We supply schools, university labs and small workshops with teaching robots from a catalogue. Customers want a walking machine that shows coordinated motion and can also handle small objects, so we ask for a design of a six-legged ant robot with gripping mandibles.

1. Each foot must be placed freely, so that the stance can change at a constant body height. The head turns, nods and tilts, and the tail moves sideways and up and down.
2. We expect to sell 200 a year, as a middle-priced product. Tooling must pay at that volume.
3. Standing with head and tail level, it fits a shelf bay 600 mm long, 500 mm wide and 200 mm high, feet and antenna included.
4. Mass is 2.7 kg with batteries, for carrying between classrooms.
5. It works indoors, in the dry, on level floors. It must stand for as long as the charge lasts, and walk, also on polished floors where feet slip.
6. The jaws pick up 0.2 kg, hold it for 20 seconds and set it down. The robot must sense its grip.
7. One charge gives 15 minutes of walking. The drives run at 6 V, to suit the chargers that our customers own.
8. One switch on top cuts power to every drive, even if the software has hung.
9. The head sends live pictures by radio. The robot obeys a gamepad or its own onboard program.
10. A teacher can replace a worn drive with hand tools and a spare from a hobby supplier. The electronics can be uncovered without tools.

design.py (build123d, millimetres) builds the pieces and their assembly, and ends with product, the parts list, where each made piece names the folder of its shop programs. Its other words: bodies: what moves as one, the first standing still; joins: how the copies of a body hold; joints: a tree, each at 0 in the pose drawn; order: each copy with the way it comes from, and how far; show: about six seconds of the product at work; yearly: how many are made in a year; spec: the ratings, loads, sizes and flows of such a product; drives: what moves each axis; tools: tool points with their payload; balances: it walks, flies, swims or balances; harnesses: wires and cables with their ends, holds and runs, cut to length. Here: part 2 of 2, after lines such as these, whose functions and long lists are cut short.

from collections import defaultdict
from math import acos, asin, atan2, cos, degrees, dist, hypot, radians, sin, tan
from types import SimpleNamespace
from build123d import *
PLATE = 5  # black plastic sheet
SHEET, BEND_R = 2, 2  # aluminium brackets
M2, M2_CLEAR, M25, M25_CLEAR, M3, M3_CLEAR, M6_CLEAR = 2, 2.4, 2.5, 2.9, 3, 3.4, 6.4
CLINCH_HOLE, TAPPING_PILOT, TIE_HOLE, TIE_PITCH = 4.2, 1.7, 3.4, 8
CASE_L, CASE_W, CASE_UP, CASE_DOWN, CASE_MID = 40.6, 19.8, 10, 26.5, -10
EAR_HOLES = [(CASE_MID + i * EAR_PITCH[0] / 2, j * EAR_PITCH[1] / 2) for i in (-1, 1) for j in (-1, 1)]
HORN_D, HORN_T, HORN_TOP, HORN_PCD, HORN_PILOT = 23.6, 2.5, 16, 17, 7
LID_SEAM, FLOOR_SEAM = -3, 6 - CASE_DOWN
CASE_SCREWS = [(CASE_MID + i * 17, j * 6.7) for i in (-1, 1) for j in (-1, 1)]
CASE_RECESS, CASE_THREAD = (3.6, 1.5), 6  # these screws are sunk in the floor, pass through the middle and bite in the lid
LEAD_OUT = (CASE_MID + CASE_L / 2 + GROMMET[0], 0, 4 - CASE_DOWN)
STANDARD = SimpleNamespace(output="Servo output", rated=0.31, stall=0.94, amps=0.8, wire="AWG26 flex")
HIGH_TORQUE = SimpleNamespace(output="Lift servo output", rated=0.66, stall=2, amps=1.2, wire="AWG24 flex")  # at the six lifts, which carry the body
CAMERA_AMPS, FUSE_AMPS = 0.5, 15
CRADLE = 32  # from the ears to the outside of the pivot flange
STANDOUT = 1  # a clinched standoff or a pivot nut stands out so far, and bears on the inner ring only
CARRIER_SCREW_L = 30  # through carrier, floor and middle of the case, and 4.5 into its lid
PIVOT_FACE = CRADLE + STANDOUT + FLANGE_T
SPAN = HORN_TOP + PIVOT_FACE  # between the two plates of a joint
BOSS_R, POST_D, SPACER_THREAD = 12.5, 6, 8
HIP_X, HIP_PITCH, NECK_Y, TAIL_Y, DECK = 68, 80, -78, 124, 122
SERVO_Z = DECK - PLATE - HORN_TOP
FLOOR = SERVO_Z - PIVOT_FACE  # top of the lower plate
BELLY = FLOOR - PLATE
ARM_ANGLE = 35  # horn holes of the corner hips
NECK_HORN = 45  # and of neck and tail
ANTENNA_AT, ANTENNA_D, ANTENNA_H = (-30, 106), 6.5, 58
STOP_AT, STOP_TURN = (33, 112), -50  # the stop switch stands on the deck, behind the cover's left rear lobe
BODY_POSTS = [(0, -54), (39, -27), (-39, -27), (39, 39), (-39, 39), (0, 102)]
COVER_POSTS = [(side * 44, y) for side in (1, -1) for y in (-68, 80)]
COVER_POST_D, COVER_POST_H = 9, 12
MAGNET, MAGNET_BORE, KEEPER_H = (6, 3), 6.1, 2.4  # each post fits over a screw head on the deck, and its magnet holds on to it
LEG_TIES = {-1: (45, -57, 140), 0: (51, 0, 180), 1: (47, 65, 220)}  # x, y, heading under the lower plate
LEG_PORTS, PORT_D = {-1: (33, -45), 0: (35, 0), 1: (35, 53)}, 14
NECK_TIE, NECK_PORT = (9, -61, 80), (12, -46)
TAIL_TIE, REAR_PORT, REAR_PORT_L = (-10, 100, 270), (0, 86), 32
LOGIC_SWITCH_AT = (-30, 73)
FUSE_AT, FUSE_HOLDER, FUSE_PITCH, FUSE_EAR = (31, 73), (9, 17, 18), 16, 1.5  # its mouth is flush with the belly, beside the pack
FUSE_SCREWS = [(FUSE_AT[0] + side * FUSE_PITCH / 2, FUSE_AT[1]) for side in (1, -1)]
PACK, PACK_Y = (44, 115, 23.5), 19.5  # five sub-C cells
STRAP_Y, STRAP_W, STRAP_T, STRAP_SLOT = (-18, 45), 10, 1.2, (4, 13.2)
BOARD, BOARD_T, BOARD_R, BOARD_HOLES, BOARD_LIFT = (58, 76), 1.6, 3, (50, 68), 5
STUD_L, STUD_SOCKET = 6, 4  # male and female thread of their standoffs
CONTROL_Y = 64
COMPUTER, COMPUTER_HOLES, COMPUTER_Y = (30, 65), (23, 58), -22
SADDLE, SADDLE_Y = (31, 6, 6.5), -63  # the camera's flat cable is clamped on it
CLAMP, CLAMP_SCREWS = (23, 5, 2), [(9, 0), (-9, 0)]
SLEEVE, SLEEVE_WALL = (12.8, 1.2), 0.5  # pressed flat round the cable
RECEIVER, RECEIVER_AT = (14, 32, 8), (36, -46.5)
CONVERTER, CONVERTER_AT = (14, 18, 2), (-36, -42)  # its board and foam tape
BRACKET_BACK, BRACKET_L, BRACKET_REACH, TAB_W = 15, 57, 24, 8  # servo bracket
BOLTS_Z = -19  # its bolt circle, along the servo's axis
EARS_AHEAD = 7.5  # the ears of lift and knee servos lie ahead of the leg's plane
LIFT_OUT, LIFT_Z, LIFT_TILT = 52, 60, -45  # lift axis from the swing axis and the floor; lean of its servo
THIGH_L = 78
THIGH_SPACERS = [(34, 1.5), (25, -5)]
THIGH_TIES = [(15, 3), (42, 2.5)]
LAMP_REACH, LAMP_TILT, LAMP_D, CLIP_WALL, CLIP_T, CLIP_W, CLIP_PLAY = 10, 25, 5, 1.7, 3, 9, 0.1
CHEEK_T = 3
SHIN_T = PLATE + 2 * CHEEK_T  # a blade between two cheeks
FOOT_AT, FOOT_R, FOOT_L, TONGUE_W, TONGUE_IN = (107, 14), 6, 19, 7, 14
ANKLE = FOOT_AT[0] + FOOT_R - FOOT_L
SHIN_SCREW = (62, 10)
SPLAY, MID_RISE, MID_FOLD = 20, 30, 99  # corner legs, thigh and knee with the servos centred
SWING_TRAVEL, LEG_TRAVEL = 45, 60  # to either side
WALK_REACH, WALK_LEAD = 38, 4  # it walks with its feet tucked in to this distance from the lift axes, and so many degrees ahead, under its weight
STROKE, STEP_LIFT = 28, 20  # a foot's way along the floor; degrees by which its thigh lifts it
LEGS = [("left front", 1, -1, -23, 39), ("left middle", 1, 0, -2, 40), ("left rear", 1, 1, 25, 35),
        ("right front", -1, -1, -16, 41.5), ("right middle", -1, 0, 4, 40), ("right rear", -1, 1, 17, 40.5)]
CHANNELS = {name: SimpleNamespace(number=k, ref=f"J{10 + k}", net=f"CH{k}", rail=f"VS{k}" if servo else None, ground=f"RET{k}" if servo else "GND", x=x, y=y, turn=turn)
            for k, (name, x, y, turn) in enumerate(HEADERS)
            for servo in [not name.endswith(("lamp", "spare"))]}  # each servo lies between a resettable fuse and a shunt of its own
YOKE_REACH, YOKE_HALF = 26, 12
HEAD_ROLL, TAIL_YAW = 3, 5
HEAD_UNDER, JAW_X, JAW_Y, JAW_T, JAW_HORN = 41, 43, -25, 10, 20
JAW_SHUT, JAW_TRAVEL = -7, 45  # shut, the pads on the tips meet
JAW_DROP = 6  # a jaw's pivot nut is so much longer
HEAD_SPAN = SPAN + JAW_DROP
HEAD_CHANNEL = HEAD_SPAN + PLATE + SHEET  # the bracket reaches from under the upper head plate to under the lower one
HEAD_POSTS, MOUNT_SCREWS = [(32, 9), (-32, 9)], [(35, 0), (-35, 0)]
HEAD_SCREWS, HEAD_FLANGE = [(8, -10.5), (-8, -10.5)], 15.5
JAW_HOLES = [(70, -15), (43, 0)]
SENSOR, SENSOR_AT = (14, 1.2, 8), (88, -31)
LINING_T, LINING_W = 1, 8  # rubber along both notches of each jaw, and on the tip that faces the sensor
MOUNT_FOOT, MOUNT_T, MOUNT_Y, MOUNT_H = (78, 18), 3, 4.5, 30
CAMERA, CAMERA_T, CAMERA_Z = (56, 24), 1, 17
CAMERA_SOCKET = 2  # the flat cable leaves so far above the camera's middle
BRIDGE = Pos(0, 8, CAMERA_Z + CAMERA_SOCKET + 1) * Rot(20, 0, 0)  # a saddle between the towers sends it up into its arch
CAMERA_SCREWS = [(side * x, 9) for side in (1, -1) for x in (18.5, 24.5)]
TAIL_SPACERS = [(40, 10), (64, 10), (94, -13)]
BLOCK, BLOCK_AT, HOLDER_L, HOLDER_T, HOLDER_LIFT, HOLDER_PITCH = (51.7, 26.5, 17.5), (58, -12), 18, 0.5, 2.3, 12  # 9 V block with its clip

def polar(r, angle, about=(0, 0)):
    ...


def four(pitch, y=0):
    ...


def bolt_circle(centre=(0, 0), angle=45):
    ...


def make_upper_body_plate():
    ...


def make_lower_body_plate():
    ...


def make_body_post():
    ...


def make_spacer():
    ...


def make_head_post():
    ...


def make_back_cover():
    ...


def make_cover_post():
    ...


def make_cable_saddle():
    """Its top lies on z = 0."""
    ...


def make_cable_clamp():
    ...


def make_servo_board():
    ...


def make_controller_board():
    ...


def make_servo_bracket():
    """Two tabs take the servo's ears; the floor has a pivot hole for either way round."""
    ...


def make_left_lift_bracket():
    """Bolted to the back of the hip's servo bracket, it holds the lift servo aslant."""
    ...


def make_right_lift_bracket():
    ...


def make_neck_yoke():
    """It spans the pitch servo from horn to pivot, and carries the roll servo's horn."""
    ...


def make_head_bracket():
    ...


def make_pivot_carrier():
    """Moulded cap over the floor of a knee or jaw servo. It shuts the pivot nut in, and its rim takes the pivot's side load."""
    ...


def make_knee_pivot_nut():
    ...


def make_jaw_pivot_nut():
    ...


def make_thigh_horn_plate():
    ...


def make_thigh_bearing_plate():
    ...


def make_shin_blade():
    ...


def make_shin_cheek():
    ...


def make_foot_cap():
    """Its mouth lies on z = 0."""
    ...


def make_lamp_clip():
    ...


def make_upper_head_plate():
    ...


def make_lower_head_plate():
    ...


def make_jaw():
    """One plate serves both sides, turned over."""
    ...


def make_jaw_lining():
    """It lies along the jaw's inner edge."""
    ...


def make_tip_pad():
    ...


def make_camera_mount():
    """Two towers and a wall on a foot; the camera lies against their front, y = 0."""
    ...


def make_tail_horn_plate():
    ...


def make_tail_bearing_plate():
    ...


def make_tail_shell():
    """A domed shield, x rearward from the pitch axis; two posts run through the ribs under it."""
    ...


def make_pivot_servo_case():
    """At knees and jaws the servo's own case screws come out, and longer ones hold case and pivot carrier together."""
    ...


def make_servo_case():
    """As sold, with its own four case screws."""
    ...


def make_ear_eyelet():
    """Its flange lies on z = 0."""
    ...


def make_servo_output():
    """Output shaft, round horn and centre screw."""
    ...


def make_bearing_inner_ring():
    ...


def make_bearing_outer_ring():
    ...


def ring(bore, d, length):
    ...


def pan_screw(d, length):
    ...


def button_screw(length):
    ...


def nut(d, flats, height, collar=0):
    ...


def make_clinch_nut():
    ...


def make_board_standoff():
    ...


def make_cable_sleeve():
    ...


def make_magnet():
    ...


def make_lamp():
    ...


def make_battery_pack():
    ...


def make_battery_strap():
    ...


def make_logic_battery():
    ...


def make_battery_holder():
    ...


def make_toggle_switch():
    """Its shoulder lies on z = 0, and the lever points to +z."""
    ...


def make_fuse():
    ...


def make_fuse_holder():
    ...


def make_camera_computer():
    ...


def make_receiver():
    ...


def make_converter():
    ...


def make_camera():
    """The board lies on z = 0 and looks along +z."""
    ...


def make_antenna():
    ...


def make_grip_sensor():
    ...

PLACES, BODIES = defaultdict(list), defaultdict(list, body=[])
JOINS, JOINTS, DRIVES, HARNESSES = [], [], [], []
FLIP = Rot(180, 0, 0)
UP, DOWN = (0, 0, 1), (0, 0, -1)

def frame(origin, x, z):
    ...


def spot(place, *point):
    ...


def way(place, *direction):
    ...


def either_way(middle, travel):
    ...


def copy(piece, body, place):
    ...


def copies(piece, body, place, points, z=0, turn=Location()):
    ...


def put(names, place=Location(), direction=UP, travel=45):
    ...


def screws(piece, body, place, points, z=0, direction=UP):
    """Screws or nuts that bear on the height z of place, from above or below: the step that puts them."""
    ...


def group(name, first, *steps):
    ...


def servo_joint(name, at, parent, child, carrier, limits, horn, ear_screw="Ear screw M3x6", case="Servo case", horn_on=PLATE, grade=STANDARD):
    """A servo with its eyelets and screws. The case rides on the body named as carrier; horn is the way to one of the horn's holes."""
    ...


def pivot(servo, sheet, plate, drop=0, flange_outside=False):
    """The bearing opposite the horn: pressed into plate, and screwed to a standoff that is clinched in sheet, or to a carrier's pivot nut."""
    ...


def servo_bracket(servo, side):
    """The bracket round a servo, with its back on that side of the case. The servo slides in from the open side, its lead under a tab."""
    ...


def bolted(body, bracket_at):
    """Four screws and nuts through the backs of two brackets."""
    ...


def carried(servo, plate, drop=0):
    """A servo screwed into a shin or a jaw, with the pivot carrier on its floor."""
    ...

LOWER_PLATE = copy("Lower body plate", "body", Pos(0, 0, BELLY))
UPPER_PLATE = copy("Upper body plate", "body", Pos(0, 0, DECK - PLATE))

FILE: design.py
def build_leg(name, side, row, swing, rise):
    hip, thigh, shin = f"{name} hip", f"{name} thigh", f"{name} shin"
    root = Pos(side * HIP_X, row * HIP_PITCH, 0) * Rot(0, 0, 90 - side * (90 - swing))  # x points out along the leg
    upright = root * frame((LIFT_OUT, 0, LIFT_Z), (1, 0, 0), (0, -1, 0))
    drop = degrees(asin((LIFT_Z + THIGH_L * sin(radians(rise)) - FOOT_R) / hypot(*FOOT_AT)) + atan2(FOOT_AT[1], FOOT_AT[0]))  # the foot stands on the floor
    thigh_at = upright * Rot(0, 0, rise)
    shin_at = thigh_at * Pos(THIGH_L, 0, 0) * Rot(0, 0, -rise - drop)
    ahead, behind = (0, 0, side), (0, 0, -side)
    facing = lambda place, w: place * Pos(0, 0, side * w) * (Location() if side > 0 else FLIP)  # w ahead of the leg's plane, looking forward
    layer = lambda place, w, thick: place * Pos(0, 0, w if side > 0 else -w - thick)  # from w forward
    horn_w, pivot_w, across = EARS_AHEAD + HORN_TOP, EARS_AHEAD - PIVOT_FACE, way(upright, *UP)

    swings = servo_joint(f"{name} swing", root * frame((0, 0, SERVO_Z), (0, -side, 0), UP), "body", hip, hip, ([0, 0, -side], *either_way(swing - row * SPLAY, SWING_TRAVEL)),
                         (*polar(1, side * row * ARM_ANGLE), 0))
    lifts = servo_joint(f"{name} lift", facing(upright * Rot(0, 0, LIFT_TILT), EARS_AHEAD), hip, thigh, hip, (across, *either_way(MID_RISE - rise, LEG_TRAVEL)),
                        way(thigh_at, 1, 0, 0), case="Lift servo case", grade=HIGH_TORQUE)
    knee = servo_joint(f"{name} knee", facing(shin_at * Rot(0, 0, 180), EARS_AHEAD), thigh, shin, shin, (across, *either_way(rise + drop - MID_FOLD, LEG_TRAVEL)),
                       way(thigh_at, 1, 0, 0), "Button screw M3x18", "Pivot servo case")
    knee.bolted_in.append(screws("Nut M3", shin, knee.at, EAR_HOLES, -SHIN_T, DOWN))  # these bolts also clamp the shin's three layers

    bracket, bracket_at = servo_bracket(swings, side)
    lift_bracket = copy("Left lift bracket" if side > 0 else "Right lift bracket", hip, root * frame((BRACKET_BACK, side * (CRADLE / 2 - EARS_AHEAD), SERVO_Z + BOLTS_Z), ahead, (1, 0, 0)))
    horn_plate = copy("Thigh horn plate", thigh, layer(thigh_at, horn_w, PLATE))
    bearing_plate = copy("Thigh bearing plate", thigh, layer(thigh_at, pivot_w - PLATE, PLATE))
    spacers = copies("Spacer", thigh, layer(thigh_at, pivot_w, SPAN), THIGH_SPACERS)
    clip_at = thigh_at * Pos(*THIGH_SPACERS[0]) * Rot(0, 0, LAMP_TILT)
    lamp_at = facing(clip_at * Pos(LAMP_REACH, 0), CLIP_W + CLIP_T + 1) * FLIP * Rot(0, 0, 90)
    clip, lamp = copy("Lamp clip", thigh, layer(clip_at, CLIP_W, CLIP_T)), copy("Lamp", thigh, lamp_at)
    blade = copy("Shin blade", shin, layer(shin_at, EARS_AHEAD - CHEEK_T - PLATE, PLATE))
    cheeks = [copy("Shin cheek", shin, layer(shin_at, EARS_AHEAD - back, CHEEK_T)) for back in (CHEEK_T, SHIN_T)]
    foot = copy("Foot cap", shin, shin_at * frame((ANKLE, FOOT_AT[1], side * (EARS_AHEAD - SHIN_T / 2)), (0, 1, 0), (1, 0, 0)))
    JOINS.extend([[clip, spacers[0], "glue"], [lamp, clip, "glue"], [foot, blade, "press"]])
    pivot(swings, bracket, LOWER_PLATE)
    pivot(lifts, lift_bracket, bearing_plate)

    steps = group(
        f"{name} leg", bracket, swings.clinch,
        group(f"{name} lift bracket", lift_bracket, lifts.clinch), put(f"@{name} lift bracket", root, (1, 0, 0)), *bolted(hip, bracket_at),
        *swings.bolted_in, *lifts.bolted_in,
        group(f"{name} horn plate", horn_plate, put(spacers, thigh_at, behind), screws("Button screw M3x10", thigh, thigh_at, THIGH_SPACERS, side * (horn_w + PLATE), ahead),
              group(f"{name} lamp", clip, put(lamp, thigh_at, ahead, 15)), put(f"@{name} lamp", thigh_at, behind, 55)),
        put(f"@{name} horn plate", thigh_at, ahead, 70), lifts.horn_screws,
        group(f"{name} shin", blade, put(cheeks[0], shin_at, ahead), put(cheeks[1], shin_at, behind),
              screws("Button screw M3x16", shin, shin_at, [SHIN_SCREW], side * EARS_AHEAD, ahead), screws("Lock nut M3", shin, shin_at, [SHIN_SCREW], side * (EARS_AHEAD - SHIN_T), behind),
              *carried(knee, bearing_plate), put(foot, shin_at, (1, 0, 0))),
        put(f"@{name} shin", shin_at, behind, 70), knee.horn_screws,
        group(f"{name} bearing plate", bearing_plate, lifts.bearing, knee.bearing), put(f"@{name} bearing plate", thigh_at, behind),
        screws("Button screw M3x10", thigh, thigh_at, THIGH_SPACERS, side * (pivot_w - PLATE), behind), lifts.pivot_screw, knee.pivot_screw)
    return SimpleNamespace(name=name, side=side, row=row, swing=swing, rise=rise, fold=rise + drop, root=root, thigh_at=thigh_at, swings=swings, lifts=lifts, knee=knee, lamp=lamp, lamp_at=lamp_at,
                           lift_bracket=lift_bracket, bearing_plate=bearing_plate, spacer=spacers[0], foot=foot, steps=[steps, put(f"@{name} leg", direction=DOWN, travel=150), swings.horn_screws])


def build_gimbal(name, root, child, yaw, pitch, horn_on, horn_angle):
    """Yaw and pitch servos in a crossed pair of brackets; x of root points away from the body."""
    link = f"{name} link"
    pitch_at = root * frame((2 * BRACKET_BACK, 0, SERVO_Z + BOLTS_Z - CASE_MID), (1, 0, 0), (0, -1, 0))  # x outward, y up, z toward the horn
    yaws = servo_joint(f"{name} yaw", root * frame((0, 0, SERVO_Z), (0, -1, 0), UP), "body", link, link, (list(UP), -yaw, yaw), (*polar(1, NECK_HORN), 0))
    pitches = servo_joint(f"{name} pitch", pitch_at * Pos(0, 0, SPAN / 2 - HORN_TOP) * Rot(0, 0, 90), link, child, link, (way(pitch_at, *UP), -pitch, pitch),
                          way(pitch_at, *polar(1, horn_angle), 0), horn_on=horn_on)
    (first, first_at), (second, _) = servo_bracket(yaws, 1), servo_bracket(pitches, 1)
    pivot(yaws, first, LOWER_PLATE)
    return SimpleNamespace(name=name, root=root, at=pitch_at, yaws=yaws, pitches=pitches, first=first, second=second, bolts=bolted(link, first_at))


def gimbal_steps(gimbal, *rest):
    yaws, pitches, name = gimbal.yaws, gimbal.pitches, gimbal.name
    return [group(f"whole {name}", gimbal.first, yaws.clinch, group(f"{name} pitch bracket", gimbal.second, pitches.clinch), put(f"@{name} pitch bracket", gimbal.root, (1, 0, 0)),
                  *gimbal.bolts, *yaws.bolted_in, *pitches.bolted_in, *rest),
            put(f"@whole {name}", direction=DOWN, travel=150), yaws.horn_screws]


def build_head():
    neck = build_gimbal("head", Pos(0, NECK_Y, 0) * Rot(0, 0, -90), "neck yoke", 40, 35, SHEET, 45)
    yoke_at = neck.at * frame((YOKE_REACH, 0, 0), (0, -1, 0), (-1, 0, 0))
    yoke = copy("Neck yoke", "neck yoke", yoke_at)
    pivot(neck.pitches, neck.second, yoke, flange_outside=True)
    at = Pos(*spot(neck.at, YOKE_REACH + HORN_TOP, 0, 0)) * Rot(0, HEAD_ROLL, 0)
    rolls = servo_joint("head roll", at * frame((0, 0, 0), DOWN, (0, 1, 0)), "neck yoke", "head", "head", ([0, 1, 0], -60 - HEAD_ROLL, 60 - HEAD_ROLL), way(yoke_at, 1, 1, 0), horn_on=SHEET)
    top, chin = HEAD_UNDER + PLATE, HEAD_UNDER - HEAD_SPAN
    bracket = copy("Head bracket", "head", at * frame((0, 0, HEAD_UNDER - HEAD_CHANNEL / 2), (1, 0, 0), (0, -1, 0)))
    upper, lower = copy("Upper head plate", "head", at * Pos(0, 0, HEAD_UNDER)), copy("Lower head plate", "head", at * Pos(0, 0, chin - PLATE))
    posts = copies("Head post", "head", at, HEAD_POSTS, chin)
    camera_at = at * frame((0, 0, top + CAMERA_Z), (1, 0, 0), (0, -1, 0))
    mount, camera = copy("Camera mount", "head", at * Pos(0, 0, top)), copy("Camera", "head", camera_at)

    jaws, jaw_steps = [], []
    for name, side in (("left jaw", 1), ("right jaw", -1)):
        centre = at * Pos(side * JAW_X, JAW_Y, HEAD_UNDER - HORN_TOP)
        servo = servo_joint(name, centre * Rot(0, 0, 90), "head", name, name, (way(at, 0, 0, side), JAW_SHUT, JAW_SHUT + JAW_TRAVEL), way(at, *polar(1, side * JAW_HORN), 0),
                            "Button screw M3x10", "Pivot servo case")
        servo.jaw_at = centre * frame((0, 0, -JAW_T * (side > 0)), (0, -1, 0), (0, 0, side))
        servo.jaw = copy("Jaw", name, servo.jaw_at)
        jaws.append(servo)
        lining = copy("Jaw lining", name, servo.jaw_at * Pos(0, 0, (JAW_T - LINING_W) / 2))
        servo.pad_at = servo.jaw_at * Pos(*SENSOR_AT, JAW_T / 2) * (Pos(0, -SENSOR[1] / 2) if side > 0 else Rot(90, 0, 0))
        servo.pad = copy("Grip sensor" if side > 0 else "Tip pad", name, servo.pad_at)
        JOINS.extend([rubber, servo.jaw, "glue"] for rubber in (lining, servo.pad))  # self-adhesive
        jaw_steps += [group(f"whole {name}", servo.jaw, put([lining, servo.pad], servo.jaw_at, (0, -1, 0)), *carried(servo, lower, JAW_DROP)), put(f"@whole {name}", at, UP, 80), servo.pivot_screw]
    clinches = screws("Clinch nut", "head", at, HEAD_SCREWS, HEAD_UNDER - SHEET, DOWN)
    JOINS.extend([clinch, bracket, "press"] for clinch in clinches["put"])  # self-clinching

    skull = group("skull", bracket, clinches, *rolls.bolted_in, group("chin", lower, *[jaw.bearing for jaw in jaws]), put("@chin", at, (0, -1, 0)),
                  put(copies("Nut M3", "head", at, HEAD_SCREWS, chin), at, (0, -1, 0)), screws("Button screw M3x10", "head", at, HEAD_SCREWS, chin - PLATE - SHEET, DOWN),
                  put(posts, at), screws("Button screw M3x10", "head", at, HEAD_POSTS, chin - PLATE, DOWN), *jaw_steps,
                  put(upper, at), screws("Button screw M3x10", "head", at, HEAD_SCREWS, top), *[jaw.horn_screws for jaw in jaws],
                  put(mount, at), screws("Pan screw M3x14", "head", at, HEAD_POSTS, top + MOUNT_T), screws("Pan screw M2.5x8", "head", at, MOUNT_SCREWS, top + MOUNT_T),
                  put(camera, camera_at), screws("Tapping screw", "head", camera_at, CAMERA_SCREWS, CAMERA_T), put(yoke, at, (0, 1, 0)), rolls.horn_screws)
    pitches = neck.pitches
    steps = gimbal_steps(neck, skull, put("@skull", neck.at, (1, 0, 0), 60), pitches.horn_screws, pitches.bearing, pitches.pivot_screw)
    return SimpleNamespace(at=at, neck=neck, yoke=yoke, rolls=rolls, jaws=jaws, posts=posts, bracket=bracket, lower=lower, mount=mount, camera=camera, camera_at=camera_at, sensor=jaws[0].pad, sensor_at=jaws[0].pad_at, steps=steps)


def build_tail():
    gimbal = build_gimbal("tail", Pos(0, TAIL_Y, 0) * Rot(0, 0, 90 + TAIL_YAW), "tail", 35, 30, PLATE, 0)
    at, pitches = gimbal.at, gimbal.pitches
    horn_plate, bearing_plate = copy("Tail horn plate", "tail", at * Pos(0, 0, SPAN / 2)), copy("Tail bearing plate", "tail", at * Pos(0, 0, -SPAN / 2 - PLATE))
    pivot(pitches, gimbal.second, bearing_plate)
    holder_at = at * Pos(*BLOCK_AT, SPAN / 2) * FLIP
    holder, battery = copy("Battery holder", "tail", holder_at), copy("Logic battery", "tail", holder_at * Pos(0, 0, HOLDER_LIFT))
    shell, posts = copy("Tail shell", "tail", at * Rot(-90, 0, 0)), copies("Body post", "tail", at, TAIL_SPACERS, -SPAN / 2)
    JOINS.extend([[holder, battery, "clamp"], *[[shell, post, "glue"] for post in posts[:2]]])
    cage = group("tail cage", horn_plate, put(holder, holder_at), screws("Pan screw M2x5", "tail", holder_at, [(0, HOLDER_PITCH / 2), (0, -HOLDER_PITCH / 2)], HOLDER_T), put(battery, holder_at),
                 put(posts, at, DOWN), screws("Button screw M3x10", "tail", at, TAIL_SPACERS, SPAN / 2 + PLATE),
                 put(shell, at, DOWN, 80))
    steps = gimbal_steps(gimbal, cage, put("@tail cage", at, UP, 90), pitches.horn_screws, group("tail bearing plate", bearing_plate, pitches.bearing),
                         put("@tail bearing plate", at, DOWN), screws("Button screw M3x10", "tail", at, TAIL_SPACERS, -SPAN / 2 - PLATE, DOWN), pitches.pivot_screw)
    return SimpleNamespace(gimbal=gimbal, battery=battery, holder_at=holder_at, horn_plate=horn_plate, steps=steps)


def mounted(piece, at, pitch):
    """A board on four standoffs, which are screwed into the plate under it and stay there."""
    return [put(copies("Board standoff", "body", at, four(pitch))), put(copy(piece, "body", at * Pos(0, 0, BOARD_LIFT))), screws("Pan screw M2.5x5", "body", at, four(pitch), BOARD_LIFT + BOARD_T)]


def cable_clamp(body, seat):
    """Two screws and a bar squeeze a soft sleeve on the flat cable, which runs along y of seat."""
    sleeve, bar = copy("Cable sleeve", body, seat * Pos(0, 0, SLEEVE[1] / 2)), copy("Cable clamp", body, seat * Pos(0, 0, SLEEVE[1]))
    hold = {"by": sleeve, "after": bar, "at": spot(seat, 0, 0, SLEEVE[1] / 2), "along": way(seat, 0, -1, 0), "row": way(seat, 1, 0, 0)}
    return SimpleNamespace(hold=hold, steps=[put(sleeve), put(bar), screws("Clamp screw", body, seat, CLAMP_SCREWS, SLEEVE[1] + CLAMP[2])])


legs, head, tail = [build_leg(*pose) for pose in LEGS], build_head(), build_tail()
uprights = [leg.swings for leg in legs] + [head.neck.yaws, tail.gimbal.yaws]
HERE, saddle_at = Location(), Pos(0, SADDLE_Y, DECK + SADDLE[2])
stop_at, logic_at, fuse_at = Pos(*STOP_AT, DECK - PLATE) * Rot(0, 0, STOP_TURN), Pos(*LOGIC_SWITCH_AT, FLOOR) * FLIP, Pos(*FUSE_AT, BELLY)
stop_switch, logic_switch = copy("Toggle switch", "body", stop_at), copy("Toggle switch", "body", logic_at)
cover, cover_posts = copy("Back cover", "body", Pos(0, 0, DECK + COVER_POST_H)), copies("Cover post", "body", HERE, COVER_POSTS, DECK)
magnets, saddle = copies("Magnet", "body", HERE, COVER_POSTS, DECK + KEEPER_H), copy("Cable saddle", "body", saddle_at)
deck_clamp, head_clamp = cable_clamp("body", saddle_at), cable_clamp("head", head.at * Pos(0, 0, HEAD_UNDER + PLATE) * BRIDGE)
body_posts, keepers = copies("Body post", "body", HERE, BODY_POSTS, FLOOR), screws("Pan screw M3x5", "body", HERE, COVER_POSTS, DECK)
JOINS += [[post, cover, "glue"] for post in cover_posts]  # solvent cement
JOINS += [[saddle, UPPER_PLATE, "glue"]]  # epoxy
JOINS += [[magnet, post, "glue"] for magnet, post in zip(magnets, cover_posts)] + [[magnet, keeper, "magnet"] for magnet, keeper in zip(magnets, keepers["put"])]
JOINS += [[unit, UPPER_PLATE, "glue"] for unit in ("Converter-1", "Receiver-1")]  # adhesive foam tape
JOINS += [["Fuse holder-1", "Fuse-1", "press"]]  # its blades sit in spring clips
JOINS += [[f"Battery strap-{k}", "Battery pack-1", "tie"] for k in (1, 2)]  # hook-and-loop straps, threaded through the lower plate and drawn tight
# Screws and plain nuts get a drop of a thread locker that suits plastics. M3 screws that bear on plastic take 0.15 N m (250 N), which is 14 MPa under a post or a head and 11 under an eyelet
# The body is built on its upper plate, lying on its back. Each limb is screwed to it by its horn, and then stands by itself on the servo's bearings.
# The lower plate has no pilot to catch: its bearings come to lie on the limbs' standoffs, and the pivot screws go in one by one.
ORDER = [
    {"put": [UPPER_PLATE]}, put(body_posts, direction=DOWN), screws("Button screw M3x10", "body", HERE, BODY_POSTS, DECK), keepers, put(saddle),
    put(stop_switch, direction=DOWN), screws("Panel nut", "body", HERE, [STOP_AT], DECK),
    put(copy("Antenna", "body", Pos(*ANTENNA_AT, DECK))), screws("Panel nut", "body", HERE, [ANTENNA_AT], DECK - PLATE, DOWN),
    *[step for limb in (head, tail, *legs) for step in limb.steps],
    group("belly", LOWER_PLATE, *[servo.bearing for servo in uprights], *mounted("Servo board", Pos(0, 0, FLOOR), BOARD_HOLES),
          put(logic_switch), screws("Panel nut", "body", HERE, [LOGIC_SWITCH_AT], BELLY, DOWN),
          put(copy("Fuse holder", "body", fuse_at)), screws("Pan screw M2x6", "body", HERE, FUSE_SCREWS, FLOOR + FUSE_EAR), put(copy("Fuse", "body", fuse_at), direction=DOWN),
          put(copy("Battery pack", "body", Pos(0, PACK_Y, BELLY)), direction=DOWN), {"put": copies("Battery strap", "body", HERE, [(0, y) for y in STRAP_Y], BELLY), "in_place": "tied"}),
    put("@belly", direction=DOWN, travel=100), screws("Button screw M3x10", "body", HERE, BODY_POSTS, BELLY, DOWN), *[servo.pivot_screw for servo in uprights],
    *mounted("Controller board", Pos(0, CONTROL_Y, DECK), BOARD_HOLES), *mounted("Camera computer", Pos(0, COMPUTER_Y, DECK), COMPUTER_HOLES),
    put(copy("Converter", "body", Pos(*CONVERTER_AT, DECK))), put(copy("Receiver", "body", Pos(*RECEIVER_AT, DECK))), *deck_clamp.steps, *head_clamp.steps,
    group("cover", cover, put(cover_posts, direction=DOWN), put(magnets, direction=DOWN)), put("@cover", travel=80),
]
CLOSED = uprights[-1].pivot_screw["put"][0]  # now the limbs are plugged in, through the open windows of the deck

# ================================================================ wiring
# Pack: 6 V NiMH, XT30, 15 A fuse, J1 of the servo board. The hardest walk takes 25 x 0.4 A, and the camera 0.5 A: 10.5 A, which is 70% of the fuse.
# Servo rail: from J1 through a 60 A transistor. Its gate is held down (3 mA, J2) through the stop switch on the deck and a small transistor that the servo board's
#   processor drives. Opening that switch, or a break in its lead, cuts all drives, whatever the controller does; so do the logic switch and the low-voltage cut-off.
#   Each of the 25 servos (2 A at stall, a lift 3; driver and potentiometer inside) has a twisted lead to a header of its own, with a shunt of 50 milliohms in its return.
#   Over 1.25 A for 2 s is a stall (a hot servo on a spent pack still draws 1.3): its pulses stop, and it goes limp; if the current stays, the rail is cut.
#   Over 0.8 A rms, taken over a minute, is an overload: the robot sets its load down, or sits down.
#   A resettable fuse in each channel is for a short in the lead only. It holds 1.1 A, and 1.25 at the head pitch.
#   The lifts have limits of their own, 1.9 A for a stall and 1.2 A rms for an overload, with fuses that hold 2 A and heavier leads.
#   Their plugs are the servos' own, with plus in the middle, so that one turned round does no harm; the other plugs but the lamps' are keyed.
#   The six lamps hang on further channels, behind 220 ohms; the grip sensor goes to J4.
# Logic rail: 9 V block in the tail, logic switch, J2, a diode and a resettable fuse of 0.35 A; on to the controller and the receiver; 0.11 A at most.
# Camera rail: the pack ahead of the transistor, through both boards to a buck-boost converter beside the computer, which holds 5 V however the pack sags; 0.5 A.
#   This rail also feeds the regulator for the servo board's logic and the lamps. Converter and regulator run only while the controller holds ENABLE and RUN high,
#   and each serial input has a resistor in line, so that no board feeds another that is off.
# Cut-off: the controller reads the pack on the camera rail, also during a stop. After 2 s under 5 V it sits the robot down, halts the computer and drops both lines.
#   Cut off or switched off, the pack gives about 0.1 mA.
SERVO_WIRE, FINE_WIRE, POWER_WIRE = STANDARD.wire, "AWG30 flex", "AWG16 silicone"
UNDER, FAN_Z = BELLY - 3, FLOOR + 15  # bundles lie against the lower plate, and fan out above it
HIP_LOOPS, LEG_FANS = {-1: 60, 0: 50, 1: 55}, {-1: (35, 38, 42, 45), 0: (24, 24, 24, 24), 1: (55, 50, 50, 45)}  # free lengths by row


def harness(name, after):
    HARNESSES.append({"name": name, "after": after, "ends": {}, "holds": {}, "runs": [], "wires": []})
    return SimpleNamespace(**HARNESSES[-1])


def lead(on, place, at, out, row=(0, 1, 0), by="lead"):
    return {"on": on, "by": by, "at": spot(place, *at), "out": way(place, *out), "row": way(place, *row)}


def tie(on, at, along):
    return {"tie": on, "at": at, "along": along}


def twisted(*via):
    return {"via": list(via), "cover": "twisted"}


def sleeved(*via):
    """Against chafing on the brackets and in the ports."""
    return {"via": list(via), "cover": "sleeve"}


def servo_leads(loom, **servos):
    """Each servo's lead, and its plug under the same name with _plug added."""
    for key, servo in servos.items():
        channel = CHANNELS[servo.name]
        loom.ends.update({key: lead(servo.case, servo.at, LEAD_OUT, (1, 0, 0)), f"{key}_plug": {"board": "Servo board-1", "ref": channel.ref, "keyed": "numbered sleeve"}})
        for pin, (net, colour, amps) in enumerate(((channel.net, "yellow", 0.01), (channel.rail, "red", servo.grade.amps), (channel.ground, "black", servo.grade.amps)), 1):
            loom.wires.append([net, f"{key}_plug.{pin}", f"{key}.{pin}", f"{servo.grade.wire} {colour}", amps])


def wire_leg(leg):
    side, loom, lamp = leg.side, harness(f"{leg.name} leg", CLOSED), CHANNELS[f"{leg.name} lamp"]
    hip = lambda r, w, z: spot(leg.root, r, -side * w, z)
    thigh = lambda s, t, w: spot(leg.thigh_at, s, t, side * w)
    (x, y, heading), port = LEG_TIES[leg.row], LEG_PORTS[leg.row]
    servo_leads(loom, swing=leg.swings, lift=leg.lifts, knee=leg.knee)
    loom.ends.update(lamp=lead(leg.lamp, leg.lamp_at, (0, 0, -4), DOWN, (1, 0, 0), "solder") | {"pitch": 2.5}, lamp_plug={"board": "Servo board-1", "ref": lamp.ref, "keyed": "numbered sleeve"})
    loom.wires.extend([[lamp.net, "lamp_plug.1", "lamp.2", f"{FINE_WIRE} black", 0.01], ["GND", "lamp_plug.3", "lamp.1", f"{FINE_WIRE} black", 0.01]])  # the lamp's pin 1 is its cathode
    loom.holds.update(upper=tie(leg.bearing_plate, thigh(THIGH_TIES[1][0], 8.6, -29), way(leg.thigh_at, 1, 0, 0)),
                      lower=tie(leg.bearing_plate, thigh(THIGH_TIES[0][0], 6.5, -33.3), way(leg.thigh_at, 1, 0, 0)),
                      bar=tie(leg.spacer, thigh(THIGH_SPACERS[0][0] + POST_D / 2 + 1, THIGH_SPACERS[0][1], -12), way(leg.thigh_at, *UP)),
                      root=tie(leg.lift_bracket, hip(16, CASE_MID, 53), way(leg.root, 1, side, 0)),
                      belly=tie(LOWER_PLATE, [side * x, y, UNDER], [*polar(1, 90 - side * (90 - heading)), 0]),
                      fan={"at": [side * port[0], port[1], FAN_Z], "along": UP})
    loom.runs.extend([twisted("knee", 73, thigh(84, 22, -19), thigh(68, 22, -27), "upper", 29, thigh(28, 9, -33), "lower"),
                      twisted("lamp", 45, thigh(40, 9, 21), thigh(36, 9, 11), "bar", 40, thigh(35, 7, -22), thigh(27, 10.5, -30), "lower"),
                      ["lower", 65, thigh(2, 5, -35), hip(34, -27, 54), "root"],
                      twisted("lift", 68, hip(61, -15, 44), hip(48, -17, 41), hip(28, -19, 49), "root"),
                      twisted("swing", 95, hip(6, 22, 75), hip(22, 17, 61), hip(33, -3, 55), hip(29, -17, 54), "root"),
                      sleeved("root", HIP_LOOPS[leg.row], "belly", 37, [side * port[0], port[1], FLOOR], "fan"),
                      *[["fan", length, f"{key}_plug"] for key, length in zip(("swing", "lift", "knee", "lamp"), LEG_FANS[leg.row])]])

def wire_gimbal(loom, gimbal, belly, port, fan):
    """The leads of the yaw and pitch servos, and the way from the link into the body."""
    link = lambda *point: spot(gimbal.root, *point)
    servo_leads(loom, yaw=gimbal.yaws, pitch=gimbal.pitches)
    loom.holds.update(root=tie(gimbal.second, link(16, 7, 50), way(gimbal.root, 1, 1, 0)), belly=tie(LOWER_PLATE, [*belly[:2], UNDER], [*polar(1, belly[2]), 0]),
                      fan={"at": [*port, FAN_Z], "along": UP})
    loom.runs.extend([twisted("pitch", 86, link(25, 15, 110), link(18.6, 17.5, 99), link(18.6, 17.5, 66), link(23, 15, 53), "root"),  # behind the servo
                      twisted("yaw", 95, link(6, -22, 75), link(22, -18, 58), link(33, 0, 48), link(29, 14, 49), "root"),
                      sleeved("root", 50, "belly", 35, [*port, FLOOR], "fan"), ["fan", fan, "yaw_plug"], ["fan", fan, "pitch_plug"]])


def wire_head():
    loom, skull = harness("head", CLOSED), lambda *point: spot(head.at, *point)
    wire_gimbal(loom, head.neck, NECK_TIE, NECK_PORT, 25)
    servo_leads(loom, roll=head.rolls, left=head.jaws[0], right=head.jaws[1])
    jaw = head.jaws[0]
    loom.ends.update(grip=lead(head.sensor, head.sensor_at, (2 - SENSOR[0] / 2, 0, -SENSOR[2] / 2), DOWN, (1, 0, 0)), grip_plug={"board": "Servo board-1", "ref": "J4"})
    loom.wires.extend([[net, f"grip_plug.{pin}", f"grip.{pin}", f"{FINE_WIRE} black", 0.01] for pin, net in enumerate(("GRIP", "+5V"), 1)])
    loom.holds.update(chin=tie(head.lower, skull(22, -5, -22.5), way(head.at, 0, 1, 0)), jaw=tie(jaw.jaw, spot(jaw.jaw_at, JAW_HOLES[1][0], -8, -1), way(jaw.jaw_at, 1, 0, 0)),
                      cheek=tie(head.lower, skull(-22, -5, -21.5), way(head.at, 0, 1, 0)))
    loom.runs.extend([twisted("grip", 54, spot(jaw.jaw_at, 76, -27, -4), "jaw"), twisted("jaw", 90, skull(27, -40, 8), skull(22, -24, -17), "chin"),
                      twisted("left", 72, skull(37, -3, 2), skull(23, -8, -2), skull(22, -21, -15), "chin"),
                      twisted("right", 69, skull(-37, -3, 2), skull(-23, -8, -2), skull(-22, -20, -15), "cheek"),
                      twisted("cheek", 72, skull(-14, 5, -25), skull(0, -8, -27), skull(14, -19, -26), "chin"),
                      twisted("roll", 40, skull(11, -22, -22), "chin"),
                      ["chin", 108, [30, -128, 58], "root"],
                      *[["fan", length, f"{key}_plug"] for key, length in (("roll", 31), ("left", 34), ("right", 37), ("grip", 30))]])


def switch_lugs(switch, place):
    return lead(switch, place, (0, 0, -14), DOWN, by="solder") | {"pitch": 4.8}


def wire_tail():
    loom, at = harness("tail", CLOSED), tail.gimbal.at
    wire_gimbal(loom, tail.gimbal, TAIL_TIE, (TAIL_TIE[0], REAR_PORT[1]), 65)
    loom.ends.update(block=lead(tail.battery, tail.holder_at, (-BLOCK[0] / 2, 6, HOLDER_LIFT + BLOCK[2] / 2), (-1, 0, 0)), switch=switch_lugs(logic_switch, logic_at),
                     stop=switch_lugs(stop_switch, stop_at), logic={"board": "Servo board-1", "ref": "J2"})
    loom.holds.update(post=tie(body_posts[-1], [BODY_POSTS[-1][0] + 3, BODY_POSTS[-1][1] - 3, 98], UP))
    loom.wires.extend([["STOP", "stop.1", "logic.3", f"{SERVO_WIRE} yellow", 0.01], ["ARMED", "stop.2", "logic.4", f"{SERVO_WIRE} black", 0.01]])
    loom.wires.extend([["+9V", "block.1", "switch.1", f"{SERVO_WIRE} red", 0.11], ["SWITCHED", "switch.2", "logic.1", f"{SERVO_WIRE} red", 0.11], ["GND", "block.2", "logic.2", f"{SERVO_WIRE} black", 0.11]])
    loom.runs.extend([twisted("block", 88, spot(at, 20, -32, 8), spot(at, 8, -47, -14), "root"), ["fan", 30, "switch"], ["fan", 70, "logic"],
                      twisted("stop", 50, [20, 106, 88], "post"), twisted("post", 95, [-4, 80, 110], "logic")])


def wire_power():
    loom = harness("servo supply", "Battery pack-1")
    loom.ends.update(pack=lead("Battery pack-1", Pos(0, PACK_Y, BELLY), (8, PACK[1] / 2 + 2, -11.9), (0, 1, 0), (1, 0, 0), "XT30"),
                     fuse_in=lead("Fuse holder-1", fuse_at, (0, 4, FUSE_HOLDER[2]), UP), fuse_out=lead("Fuse holder-1", fuse_at, (0, -4, FUSE_HOLDER[2]), UP),
                     inlet={"board": "Servo board-1", "ref": "J1"})
    loom.holds.update(fork={"at": [10, 84, 92], "along": UP})
    loom.wires.extend([[net, a, b, f"{POWER_WIRE} {colour}", FUSE_AMPS] for net, a, b, colour in (
        ("PACK", "pack.1", "fuse_in.1", "red"), ("BAT", "fuse_out.1", "inlet.1", "red"), ("GND", "pack.2", "inlet.2", "black"))])
    loom.runs.extend([["pack", 95, [10, 88, 66], "fork"], ["fork", 48, [20, 80, 104], "fuse_in"], ["fork", 58, [13, 72, 102], "inlet"], ["fuse_out", 43, "inlet"]])


def wire_deck():
    board = lambda ref: {"board": "Controller board-1", "ref": ref}
    computer_at = Pos(0, COMPUTER_Y, DECK + BOARD_LIFT + BOARD_T)
    for name, after, a, b, nets, run in (
            ("board link", CLOSED, {"board": "Servo board-1", "ref": "J3"}, board("J1") | {"after": "Receiver-1"}, ("VL", "GND", "CMD", "REPLY", "VCAM", "RUN"), [85, [0, 19, 112], [0, 19, 132]]),
            ("receiver lead", "Receiver-1", board("J3"), lead("Receiver-1", Pos(*RECEIVER_AT, DECK), (0, RECEIVER[1] / 2, 5), (0, 1, 0), (1, 0, 0)), ("+5V", "GND", "RADIO"), [79, [19, 23, 140]])):
        loom = harness(name, after)
        loom.ends.update(a=a, b=b)
        loom.runs.append(["a", *run, "b"])
        loom.wires.extend([[net, f"a.{pin}", f"b.{pin}", f"{SERVO_WIRE} {colour}", CAMERA_AMPS] for pin, (net, colour) in enumerate(zip(nets, ("red", "black", "yellow", "green", "orange", "blue")), 1)])
    loom = harness("computer link", "Receiver-1")
    loom.ends.update(controller=board("J2"), computer=lead("Camera computer-1", computer_at, (0, 20, 6), UP, (1, 0, 0), "JST PH 4"),
                     converter=lead("Converter-1", Pos(*CONVERTER_AT, DECK), (0, CONVERTER[1] / 2, CONVERTER[2] - 0.5), (0, 1, 0), (1, 0, 0), "solder") | {"pitch": 2.54})
    loom.holds.update(fork={"at": [-21, 0, 133], "along": (0, 1, 0)})
    loom.runs.extend([["controller", 42, "fork"], ["fork", 40, "converter"], ["fork", 36, "computer"]])
    loom.wires.extend([[net, a, b, f"{SERVO_WIRE} {colour}", amps] for net, a, b, colour, amps in (
        ("VCAM", "controller.1", "converter.2", "red", CAMERA_AMPS), ("GND", "controller.2", "converter.3", "black", CAMERA_AMPS), ("ENABLE", "controller.3", "converter.1", "blue", 0.01),
        ("+5VC", "converter.5", "computer.1", "orange", CAMERA_AMPS), ("GND", "converter.4", "computer.2", "black", CAMERA_AMPS),
        ("HOST_RX", "controller.4", "computer.3", "yellow", 0.01), ("HOST_TX", "controller.5", "computer.4", "green", 0.01))])
    HARNESSES.extend([
        {"name": "camera cable", "after": "Receiver-1",
         "ends": {"a": lead("Camera computer-1", computer_at, (0, -COMPUTER[1] / 2, 0.7), (0, -1, 0), (1, 0, 0), "FFC 22"),
                  "b": lead(head.camera, head.camera_at, (0, CAMERA_SOCKET, -2.4), DOWN, (1, 0, 0), "FFC 22")},
         "holds": {"deck": deck_clamp.hold, "head": head_clamp.hold},
         "runs": [["a", 11, "deck", 136, [0, -88, 126], [0, -108, 134], [1, -106, 158], [3, -118, 176], [4, -132, 165], "head", 6, "b"]],  # a cable of 160, less its ends; the clamps are never more than 115 apart
         "cables": [{"kind": "FFC 22-way 0.5 pitch", "from": "a", "to": "b", "amps": 0.3}]},
        {"name": "antenna lead", "after": "Receiver-1",
         "ends": {"a": lead("Camera computer-1", computer_at, (-9, 8, 1.2), UP, by="U.FL") | {"exit": [-1, 0, 0]}, "b": lead("Antenna-1", Pos(*ANTENNA_AT, DECK), (0, -4.5, 4), (0, -1, 0), (1, 0, 0))},
         "runs": [["a", 137, [-33, 8, 126], [-34, 80, 125], "b"]], "cables": [{"kind": "coax", "d": 1.13, "from": "a", "to": "b"}]}])


for leg in legs:
    wire_leg(leg)
wire_head()
wire_tail()
wire_power()
wire_deck()

if __name__ == "__main__":
    def placed(name, piece):
        return [place * piece for place in PLACES[name]]

    assembly = Compound(children=[
        *placed("Lower body plate", make_lower_body_plate()),  # Lower body plate
        *placed("Upper body plate", make_upper_body_plate()),  # Upper body plate
        *placed("Body post", make_body_post()),  # Body post
        *placed("Back cover", make_back_cover()),  # Back cover
        *placed("Cover post", make_cover_post()),  # Cover post
        *placed("Cable saddle", make_cable_saddle()),  # Cable saddle
        *placed("Cable clamp", make_cable_clamp()),  # Cable clamp
        *placed("Servo board", make_servo_board()),  # Servo board
        *placed("Controller board", make_controller_board()),  # Controller board
        *placed("Servo bracket", make_servo_bracket()),  # Servo bracket
        *placed("Left lift bracket", make_left_lift_bracket()),  # Left lift bracket
        *placed("Right lift bracket", make_right_lift_bracket()),  # Right lift bracket
        *placed("Thigh horn plate", make_thigh_horn_plate()),  # Thigh horn plate
        *placed("Thigh bearing plate", make_thigh_bearing_plate()),  # Thigh bearing plate
        *placed("Spacer", make_spacer()),  # Spacer
        *placed("Lamp clip", make_lamp_clip()),  # Lamp clip
        *placed("Shin blade", make_shin_blade()),  # Shin blade
        *placed("Shin cheek", make_shin_cheek()),  # Shin cheek
        *placed("Foot cap", make_foot_cap()),  # Foot cap
        *placed("Pivot carrier", make_pivot_carrier()),  # Pivot carrier
        *placed("Knee pivot nut", make_knee_pivot_nut()),  # Knee pivot nut
        *placed("Jaw pivot nut", make_jaw_pivot_nut()),  # Jaw pivot nut
        *placed("Neck yoke", make_neck_yoke()),  # Neck yoke
        *placed("Head bracket", make_head_bracket()),  # Head bracket
        *placed("Upper head plate", make_upper_head_plate()),  # Upper head plate
        *placed("Lower head plate", make_lower_head_plate()),  # Lower head plate
        *placed("Head post", make_head_post()),  # Head post
        *placed("Jaw", make_jaw()),  # Jaw
        *placed("Jaw lining", make_jaw_lining()),  # Jaw lining
        *placed("Tip pad", make_tip_pad()),  # Tip pad
        *placed("Camera mount", make_camera_mount()),  # Camera mount
        *placed("Tail horn plate", make_tail_horn_plate()),  # Tail horn plate
        *placed("Tail bearing plate", make_tail_bearing_plate()),  # Tail bearing plate
        *placed("Tail shell", make_tail_shell()),  # Tail shell
        *placed("Servo case", make_servo_case()),  # Servo case
        *placed("Pivot servo case", make_pivot_servo_case()),  # Pivot servo case
        *placed("Servo output", make_servo_output()),  # Servo output
        *placed("Lift servo case", make_servo_case()),  # Lift servo case
        *placed("Lift servo output", make_servo_output()),  # Lift servo output
        *placed("Bearing outer ring", make_bearing_outer_ring()),  # Bearing outer ring
        *placed("Bearing inner ring", make_bearing_inner_ring()),  # Bearing inner ring
        *placed("Battery pack", make_battery_pack()),  # Battery pack
        *placed("Battery strap", make_battery_strap()),  # Battery strap
        *placed("Logic battery", make_logic_battery()),  # Logic battery
        *placed("Battery holder", make_battery_holder()),  # Battery holder
        *placed("Toggle switch", make_toggle_switch()),  # Toggle switch
        *placed("Fuse holder", make_fuse_holder()),  # Fuse holder
        *placed("Fuse", make_fuse()),  # Fuse
        *placed("Camera computer", make_camera_computer()),  # Camera computer
        *placed("Receiver", make_receiver()),  # Receiver
        *placed("Converter", make_converter()),  # Converter
        *placed("Camera", make_camera()),  # Camera
        *placed("Antenna", make_antenna()),  # Antenna
        *placed("Grip sensor", make_grip_sensor()),  # Grip sensor
        *placed("Lamp", make_lamp()),  # Lamp
        *placed("Cable sleeve", make_cable_sleeve()),  # Cable sleeve
        *placed("Magnet", make_magnet()),  # Magnet
        *placed("Board standoff", make_board_standoff()),  # Board standoff
        *placed("Pivot standoff", ring(M3, CLINCH_HOLE, SHEET + STANDOUT)),  # Pivot standoff
        *placed("Clinch nut", make_clinch_nut()),  # Clinch nut
        *placed("Ear eyelet", make_ear_eyelet()),  # Ear eyelet
        *placed("Nut M2", nut(M2, 4, 1.6)),  # Nut M2
        *placed("Nut M3", nut(M3, 5.5, 2.4)),  # Nut M3
        *placed("Lock nut M3", nut(M3, 5.5, 2.4, 1.6)),  # Lock nut M3
        *placed("Panel nut", nut(6, 8, 2)),  # Panel nut
        *placed("Horn screw M2x8", pan_screw(M2, 8)),  # Horn screw M2x8
        *placed("Pan screw M2x5", pan_screw(M2, 5)),  # Pan screw M2x5
        *placed("Pan screw M2x6", pan_screw(M2, 6)),  # Pan screw M2x6
        *placed("Case screw M2x30", pan_screw(M2, CARRIER_SCREW_L)),  # Case screw M2x30
        *placed("Pan screw M2.5x5", pan_screw(M25, 5)),  # Pan screw M2.5x5
        *placed("Pan screw M2.5x8", pan_screw(M25, 8)),  # Pan screw M2.5x8
        *placed("Pan screw M3x5", pan_screw(M3, 5)),  # Pan screw M3x5
        *placed("Pan screw M3x14", pan_screw(M3, 14)),  # Pan screw M3x14
        *placed("Ear screw M3x6", button_screw(6)),  # Ear screw M3x6
        *placed("Button screw M3x8", button_screw(8)),  # Button screw M3x8
        *placed("Button screw M3x10", button_screw(10)),  # Button screw M3x10
        *placed("Button screw M3x16", button_screw(16)),  # Button screw M3x16
        *placed("Button screw M3x18", button_screw(18)),  # Button screw M3x18
        *placed("Tapping screw", pan_screw(2.2, 6.5)),  # Tapping screw
        *placed("Clamp screw", pan_screw(2.2, 9.5)),  # Clamp screw
    ])


def made(material, finish, *names):
    return {name: {"folder": name.lower().replace(" ", "_"), "material": material, "finish": finish} for name in names}


def bought(name, material, finish, grams, **more):
    return {"bought": name, "material": material, "finish": finish, "grams": grams, **more}


def thread(male, d, pitch, z0, z1, at=(0, 0)):
    return {"male": male, "d": d, "pitch": pitch, "from": [*at, z0], "to": [*at, z1]}


def stepping(leg, ahead, lift):
    """The angles that set a foot so far ahead on its straight track; the thigh then raises it by lift."""
    out, rear = polar(LIFT_OUT + WALK_REACH, leg.row * SPLAY - WALK_LEAD, (0, -ahead))
    reach, down, shin = hypot(out, rear) - LIFT_OUT, LIFT_Z - FOOT_R, hypot(*FOOT_AT)
    far = hypot(reach, down)
    rise = degrees(acos((THIGH_L ** 2 + far ** 2 - shin ** 2) / (2 * THIGH_L * far)) - atan2(down, reach))
    fold = degrees(acos((far ** 2 - THIGH_L ** 2 - shin ** 2) / (2 * THIGH_L * shin)) + atan2(FOOT_AT[1], FOOT_AT[0]))
    angles = {"swing": leg.swing - degrees(atan2(rear, out)), "lift": rise - leg.rise + lift, "knee": leg.fold - fold}
    return {f"{leg.name} {joint}": round(angle, 1) for joint, angle in angles.items()}


def tuck(pair, gesture):
    """Two opposite legs step in to their tracks while four carry the body."""
    left, right = [leg for leg in legs if leg.row * leg.side % 3 == pair]
    ahead = GAIT[2 * pair][0]
    return [{"move": stepping(left, ahead, lift) | stepping(right, ahead, lift) | gesture, "seconds": 0.35} for lift in (STEP_LIFT, 0)]


def stride(beat):
    """Opposite legs step in pairs, so that four feet always share the weight."""
    move = {}
    for leg in legs:
        move |= stepping(leg, *GAIT[(beat + 2 * leg.row * leg.side) % len(GAIT)])
    return {"move": move, "seconds": 0.2}


# Drives. The lifts are rated to hold the wide stance without end, on a slippery floor and with the payload too.
# The head shares room with the front legs, the body plates and the cover. Rolled more than 5 degrees from level, the controller turns it 10 and raises it 30 at most.
# Before it turns more than 20, it is dipped by 5 to 20, and the front leg on that side is swung square to the body.
GAIT = [*[(STROKE * (2 - k) / 4, 0) for k in range(5)], (0, STEP_LIFT)]  # a foot pushes back for four beats, and swings forward in two
SERVO = f"hobby servo standard 55 g, metal gears, {STANDARD.stall} N m and 2 A at 6 V, with round horn"
LIFT_SERVO = f"hobby servo standard 60 g, high torque, metal gears, {HIGH_TORQUE.stall} N m and 3 A at 6 V, with round horn"
HORN_THREADS = [thread(False, M2, 0.4, HORN_TOP, HORN_TOP - HORN_T, at) for at in bolt_circle(angle=0)]
BEARING = "flanged ball bearing F693ZZ 3 x 8 x 4"
BLACK = "#1c1d22 plastic"

product = {
    "name": "Ant hexapod robot with mandibles",
    "yearly": 200,
    "pieces": {
        **made("PVC", BLACK, "Lower body plate", "Upper body plate"),
        **made("ABS", BLACK, "Lower head plate", "Tail horn plate", "Tail bearing plate"),
        **made("ABS", BLACK, "Thigh horn plate", "Thigh bearing plate", "Shin blade", "Shin cheek", "Lamp clip", "Upper head plate", "Jaw", "Back cover", "Cover post", "Pivot carrier"),
        **made("PA12", BLACK, "Camera mount", "Cable saddle", "Cable clamp", "Tail shell"),
        **made("aluminium 5052-H32", "black anodised", "Servo bracket", "Left lift bracket", "Right lift bracket", "Neck yoke", "Head bracket"),
        **made("aluminium 6061-T6", "aluminium", "Spacer", "Knee pivot nut", "Jaw pivot nut"),
        **made("aluminium 6061-T6", "black anodised", "Body post", "Head post"),
        **made("rubber NR", "black rubber", "Foot cap", "Jaw lining", "Tip pad"),
        **made("FR4", "green plastic", "Servo board", "Controller board"),
        "Servo case": bought(SERVO, "pa6, glass-filled", "black plastic", 52),
        "Pivot servo case": bought(SERVO, "pa6, glass-filled", "black plastic", 50,  # without its own four screws
                                   threads=[thread(False, M2, 0.4, LID_SEAM, LID_SEAM + CASE_THREAD, at) for at in CASE_SCREWS]),
        "Servo output": bought(SERVO, "aluminium", "dark grey paint", 3, threads=HORN_THREADS),
        "Lift servo case": bought(LIFT_SERVO, "pa6, glass-filled", "black plastic", 57),
        "Lift servo output": bought(LIFT_SERVO, "aluminium", "dark grey paint", 3, threads=HORN_THREADS),
        "Bearing outer ring": bought(BEARING, "bearing steel", "steel", 0.7),
        "Bearing inner ring": bought(BEARING, "bearing steel", "steel", 0.25),
        "Battery pack": bought("NiMH battery pack 6 V 2800 mAh, five sub-C cells, with XT30 socket", "cells in shrink sleeve", "black plastic", 300),
        "Battery strap": bought("hook-and-loop strap 10 x 200", "nylon webbing", "black fabric", 1.5, flexible=True),
        "Logic battery": bought("9 V battery 6LR61 with snap clip and leads", "steel case with cells", "dark grey paint", 48),
        "Battery holder": bought("spring clip for a 9 V battery", "spring steel", "blackened steel", 4, flexible=True),
        "Toggle switch": bought("miniature toggle switch M6, on-off, 3 A 30 V", "plastic and brass", "nickel", 5, threads=[thread(True, 6, 0.75, 0, 8.5)]),
        "Fuse holder": bought("mini blade fuse holder 20 A, panel type, with spring clips and leads", "pa6", "black plastic", 5.5),
        "Fuse": bought(f"mini blade fuse {FUSE_AMPS} A 32 V", "pa6", "blue plastic", 0.5),
        "Camera computer": bought("single-board computer 65 x 30, 5 V 1.5 W, with camera port and U.FL radio socket", "FR4", "green plastic", 11),
        "Receiver": bought("2.4 GHz gamepad receiver, serial, 5 V 0.1 W, self-adhesive", "ABS", "black plastic", 6),
        "Converter": bought("buck-boost regulator module, 2.7 to 12 V in, 5 V 1 A out, with enable input", "FR4", "green plastic", 1),
        "Camera": bought("camera module with two infrared lamps, 3.3 V 0.8 W", "FR4", "black plastic", 8),
        "Antenna": bought("2.4 GHz rod antenna, M6 stud, with U.FL lead", "TPE", "black plastic", 6, threads=[thread(True, 6, 0.75, 0, -PLATE - 3)]),
        "Grip sensor": bought("force-sensing resistor 20 N with rubber pad, self-adhesive", "rubber", "black rubber", 0.3),
        "Lamp": {"bought": "LED 5", "finish": "#4a3cf0 plastic"},
        "Cable sleeve": bought("silicone sleeving 7.5 x 0.5, 6 long", "silicone rubber", "black rubber", 0.1),
        "Magnet": {"bought": "MAGNET 6x3"},
        "Board standoff": bought("male-female hexagon standoff M2.5 x 5 + 6, 5 across flats, nylon", "pa6", "black plastic", 0.14,
                                 threads=[thread(True, M25, 0.45, 0, -STUD_L), thread(False, M25, 0.45, BOARD_LIFT, BOARD_LIFT - STUD_SOCKET)]),
        "Pivot standoff": {"bought": "STANDOFF M3x3"},
        "Clinch nut": {"bought": "CLINCH M3"},
        "Ear eyelet": bought("servo mounting eyelet (shoulder washer) M3, 3.1 x 4.3 x 2, flange 7 x 0.5", "aluminium", "aluminium", 0.08),
        "Nut M2": {"bought": "ISO4032 M2"},
        "Nut M3": {"bought": "ISO4032 M3"},
        "Lock nut M3": {"bought": "ISO10511 M3"},
        "Panel nut": bought("panel nut M6 x 0.75, 8 across flats", "brass", "nickel", 0.45, threads=[thread(False, 6, 0.75, 0, 2)]),
        "Horn screw M2x8": {"bought": "ISO7045 M2x8", "finish": "blackened steel"},
        "Case screw M2x30": bought("servo case screw M2 x 30, cross-recessed pan head", "steel", "zinc steel", 0.7, threads=[thread(True, M2, 0.4, 0, -CARRIER_SCREW_L)]),
        "Ear screw M3x6": {"bought": "ISO7380 M3x6", "finish": "zinc steel"},
        **{name: {"bought": f"ISO7045 {name.split()[-1]}"} for name in PLACES if name.startswith("Pan screw")},
        **{name: {"bought": f"ISO7380 {name.split()[-1]}", "finish": "blackened steel"} for name in PLACES if name.startswith("Button screw")},
        "Tapping screw": {"bought": "TAPPING 2.2x6.5"},
        "Clamp screw": {"bought": "TAPPING 2.2x9.5", "finish": "blackened steel"},
    },
    "bodies": BODIES,
    "joins": JOINS,
    "joints": JOINTS,
    "drives": DRIVES,
    "balances": True,  # it walks on four feet or more, and sinks on its belly without power; it has no balance sensor
    "tools": [{"on": head.jaws[0].jaw, "at": spot(head.sensor_at), "payload_kg": 0.2}],
    "harnesses": HARNESSES,
    "order": ORDER,
    "show": [
        *tuck(0, {"head yaw": 15, "tail yaw": -25}),
        *tuck(1, {"head yaw": -15, "tail yaw": 25}),
        *tuck(2, {"head yaw": 0, "tail yaw": 0, "left jaw": 35, "right jaw": 35}),
        {"move": {"head pitch": -25, "tail pitch": 25}, "seconds": 0.5},
        {"move": {"left jaw": JAW_SHUT, "right jaw": JAW_SHUT}, "seconds": 0.4},
        {"move": {"head pitch": 15, "tail pitch": -20}, "seconds": 0.6},
        *[stride(beat + 1) for beat in range(2 * len(GAIT))],
        {"move": {"head pitch": 0, "head roll": 35, "tail pitch": 0}, "seconds": 0.5},
        {"move": {"head roll": 0, "left jaw": 0, "right jaw": 0}, "seconds": 0.5},
    ],
    "spec": {"grams": 2700, "volts": 6},
}
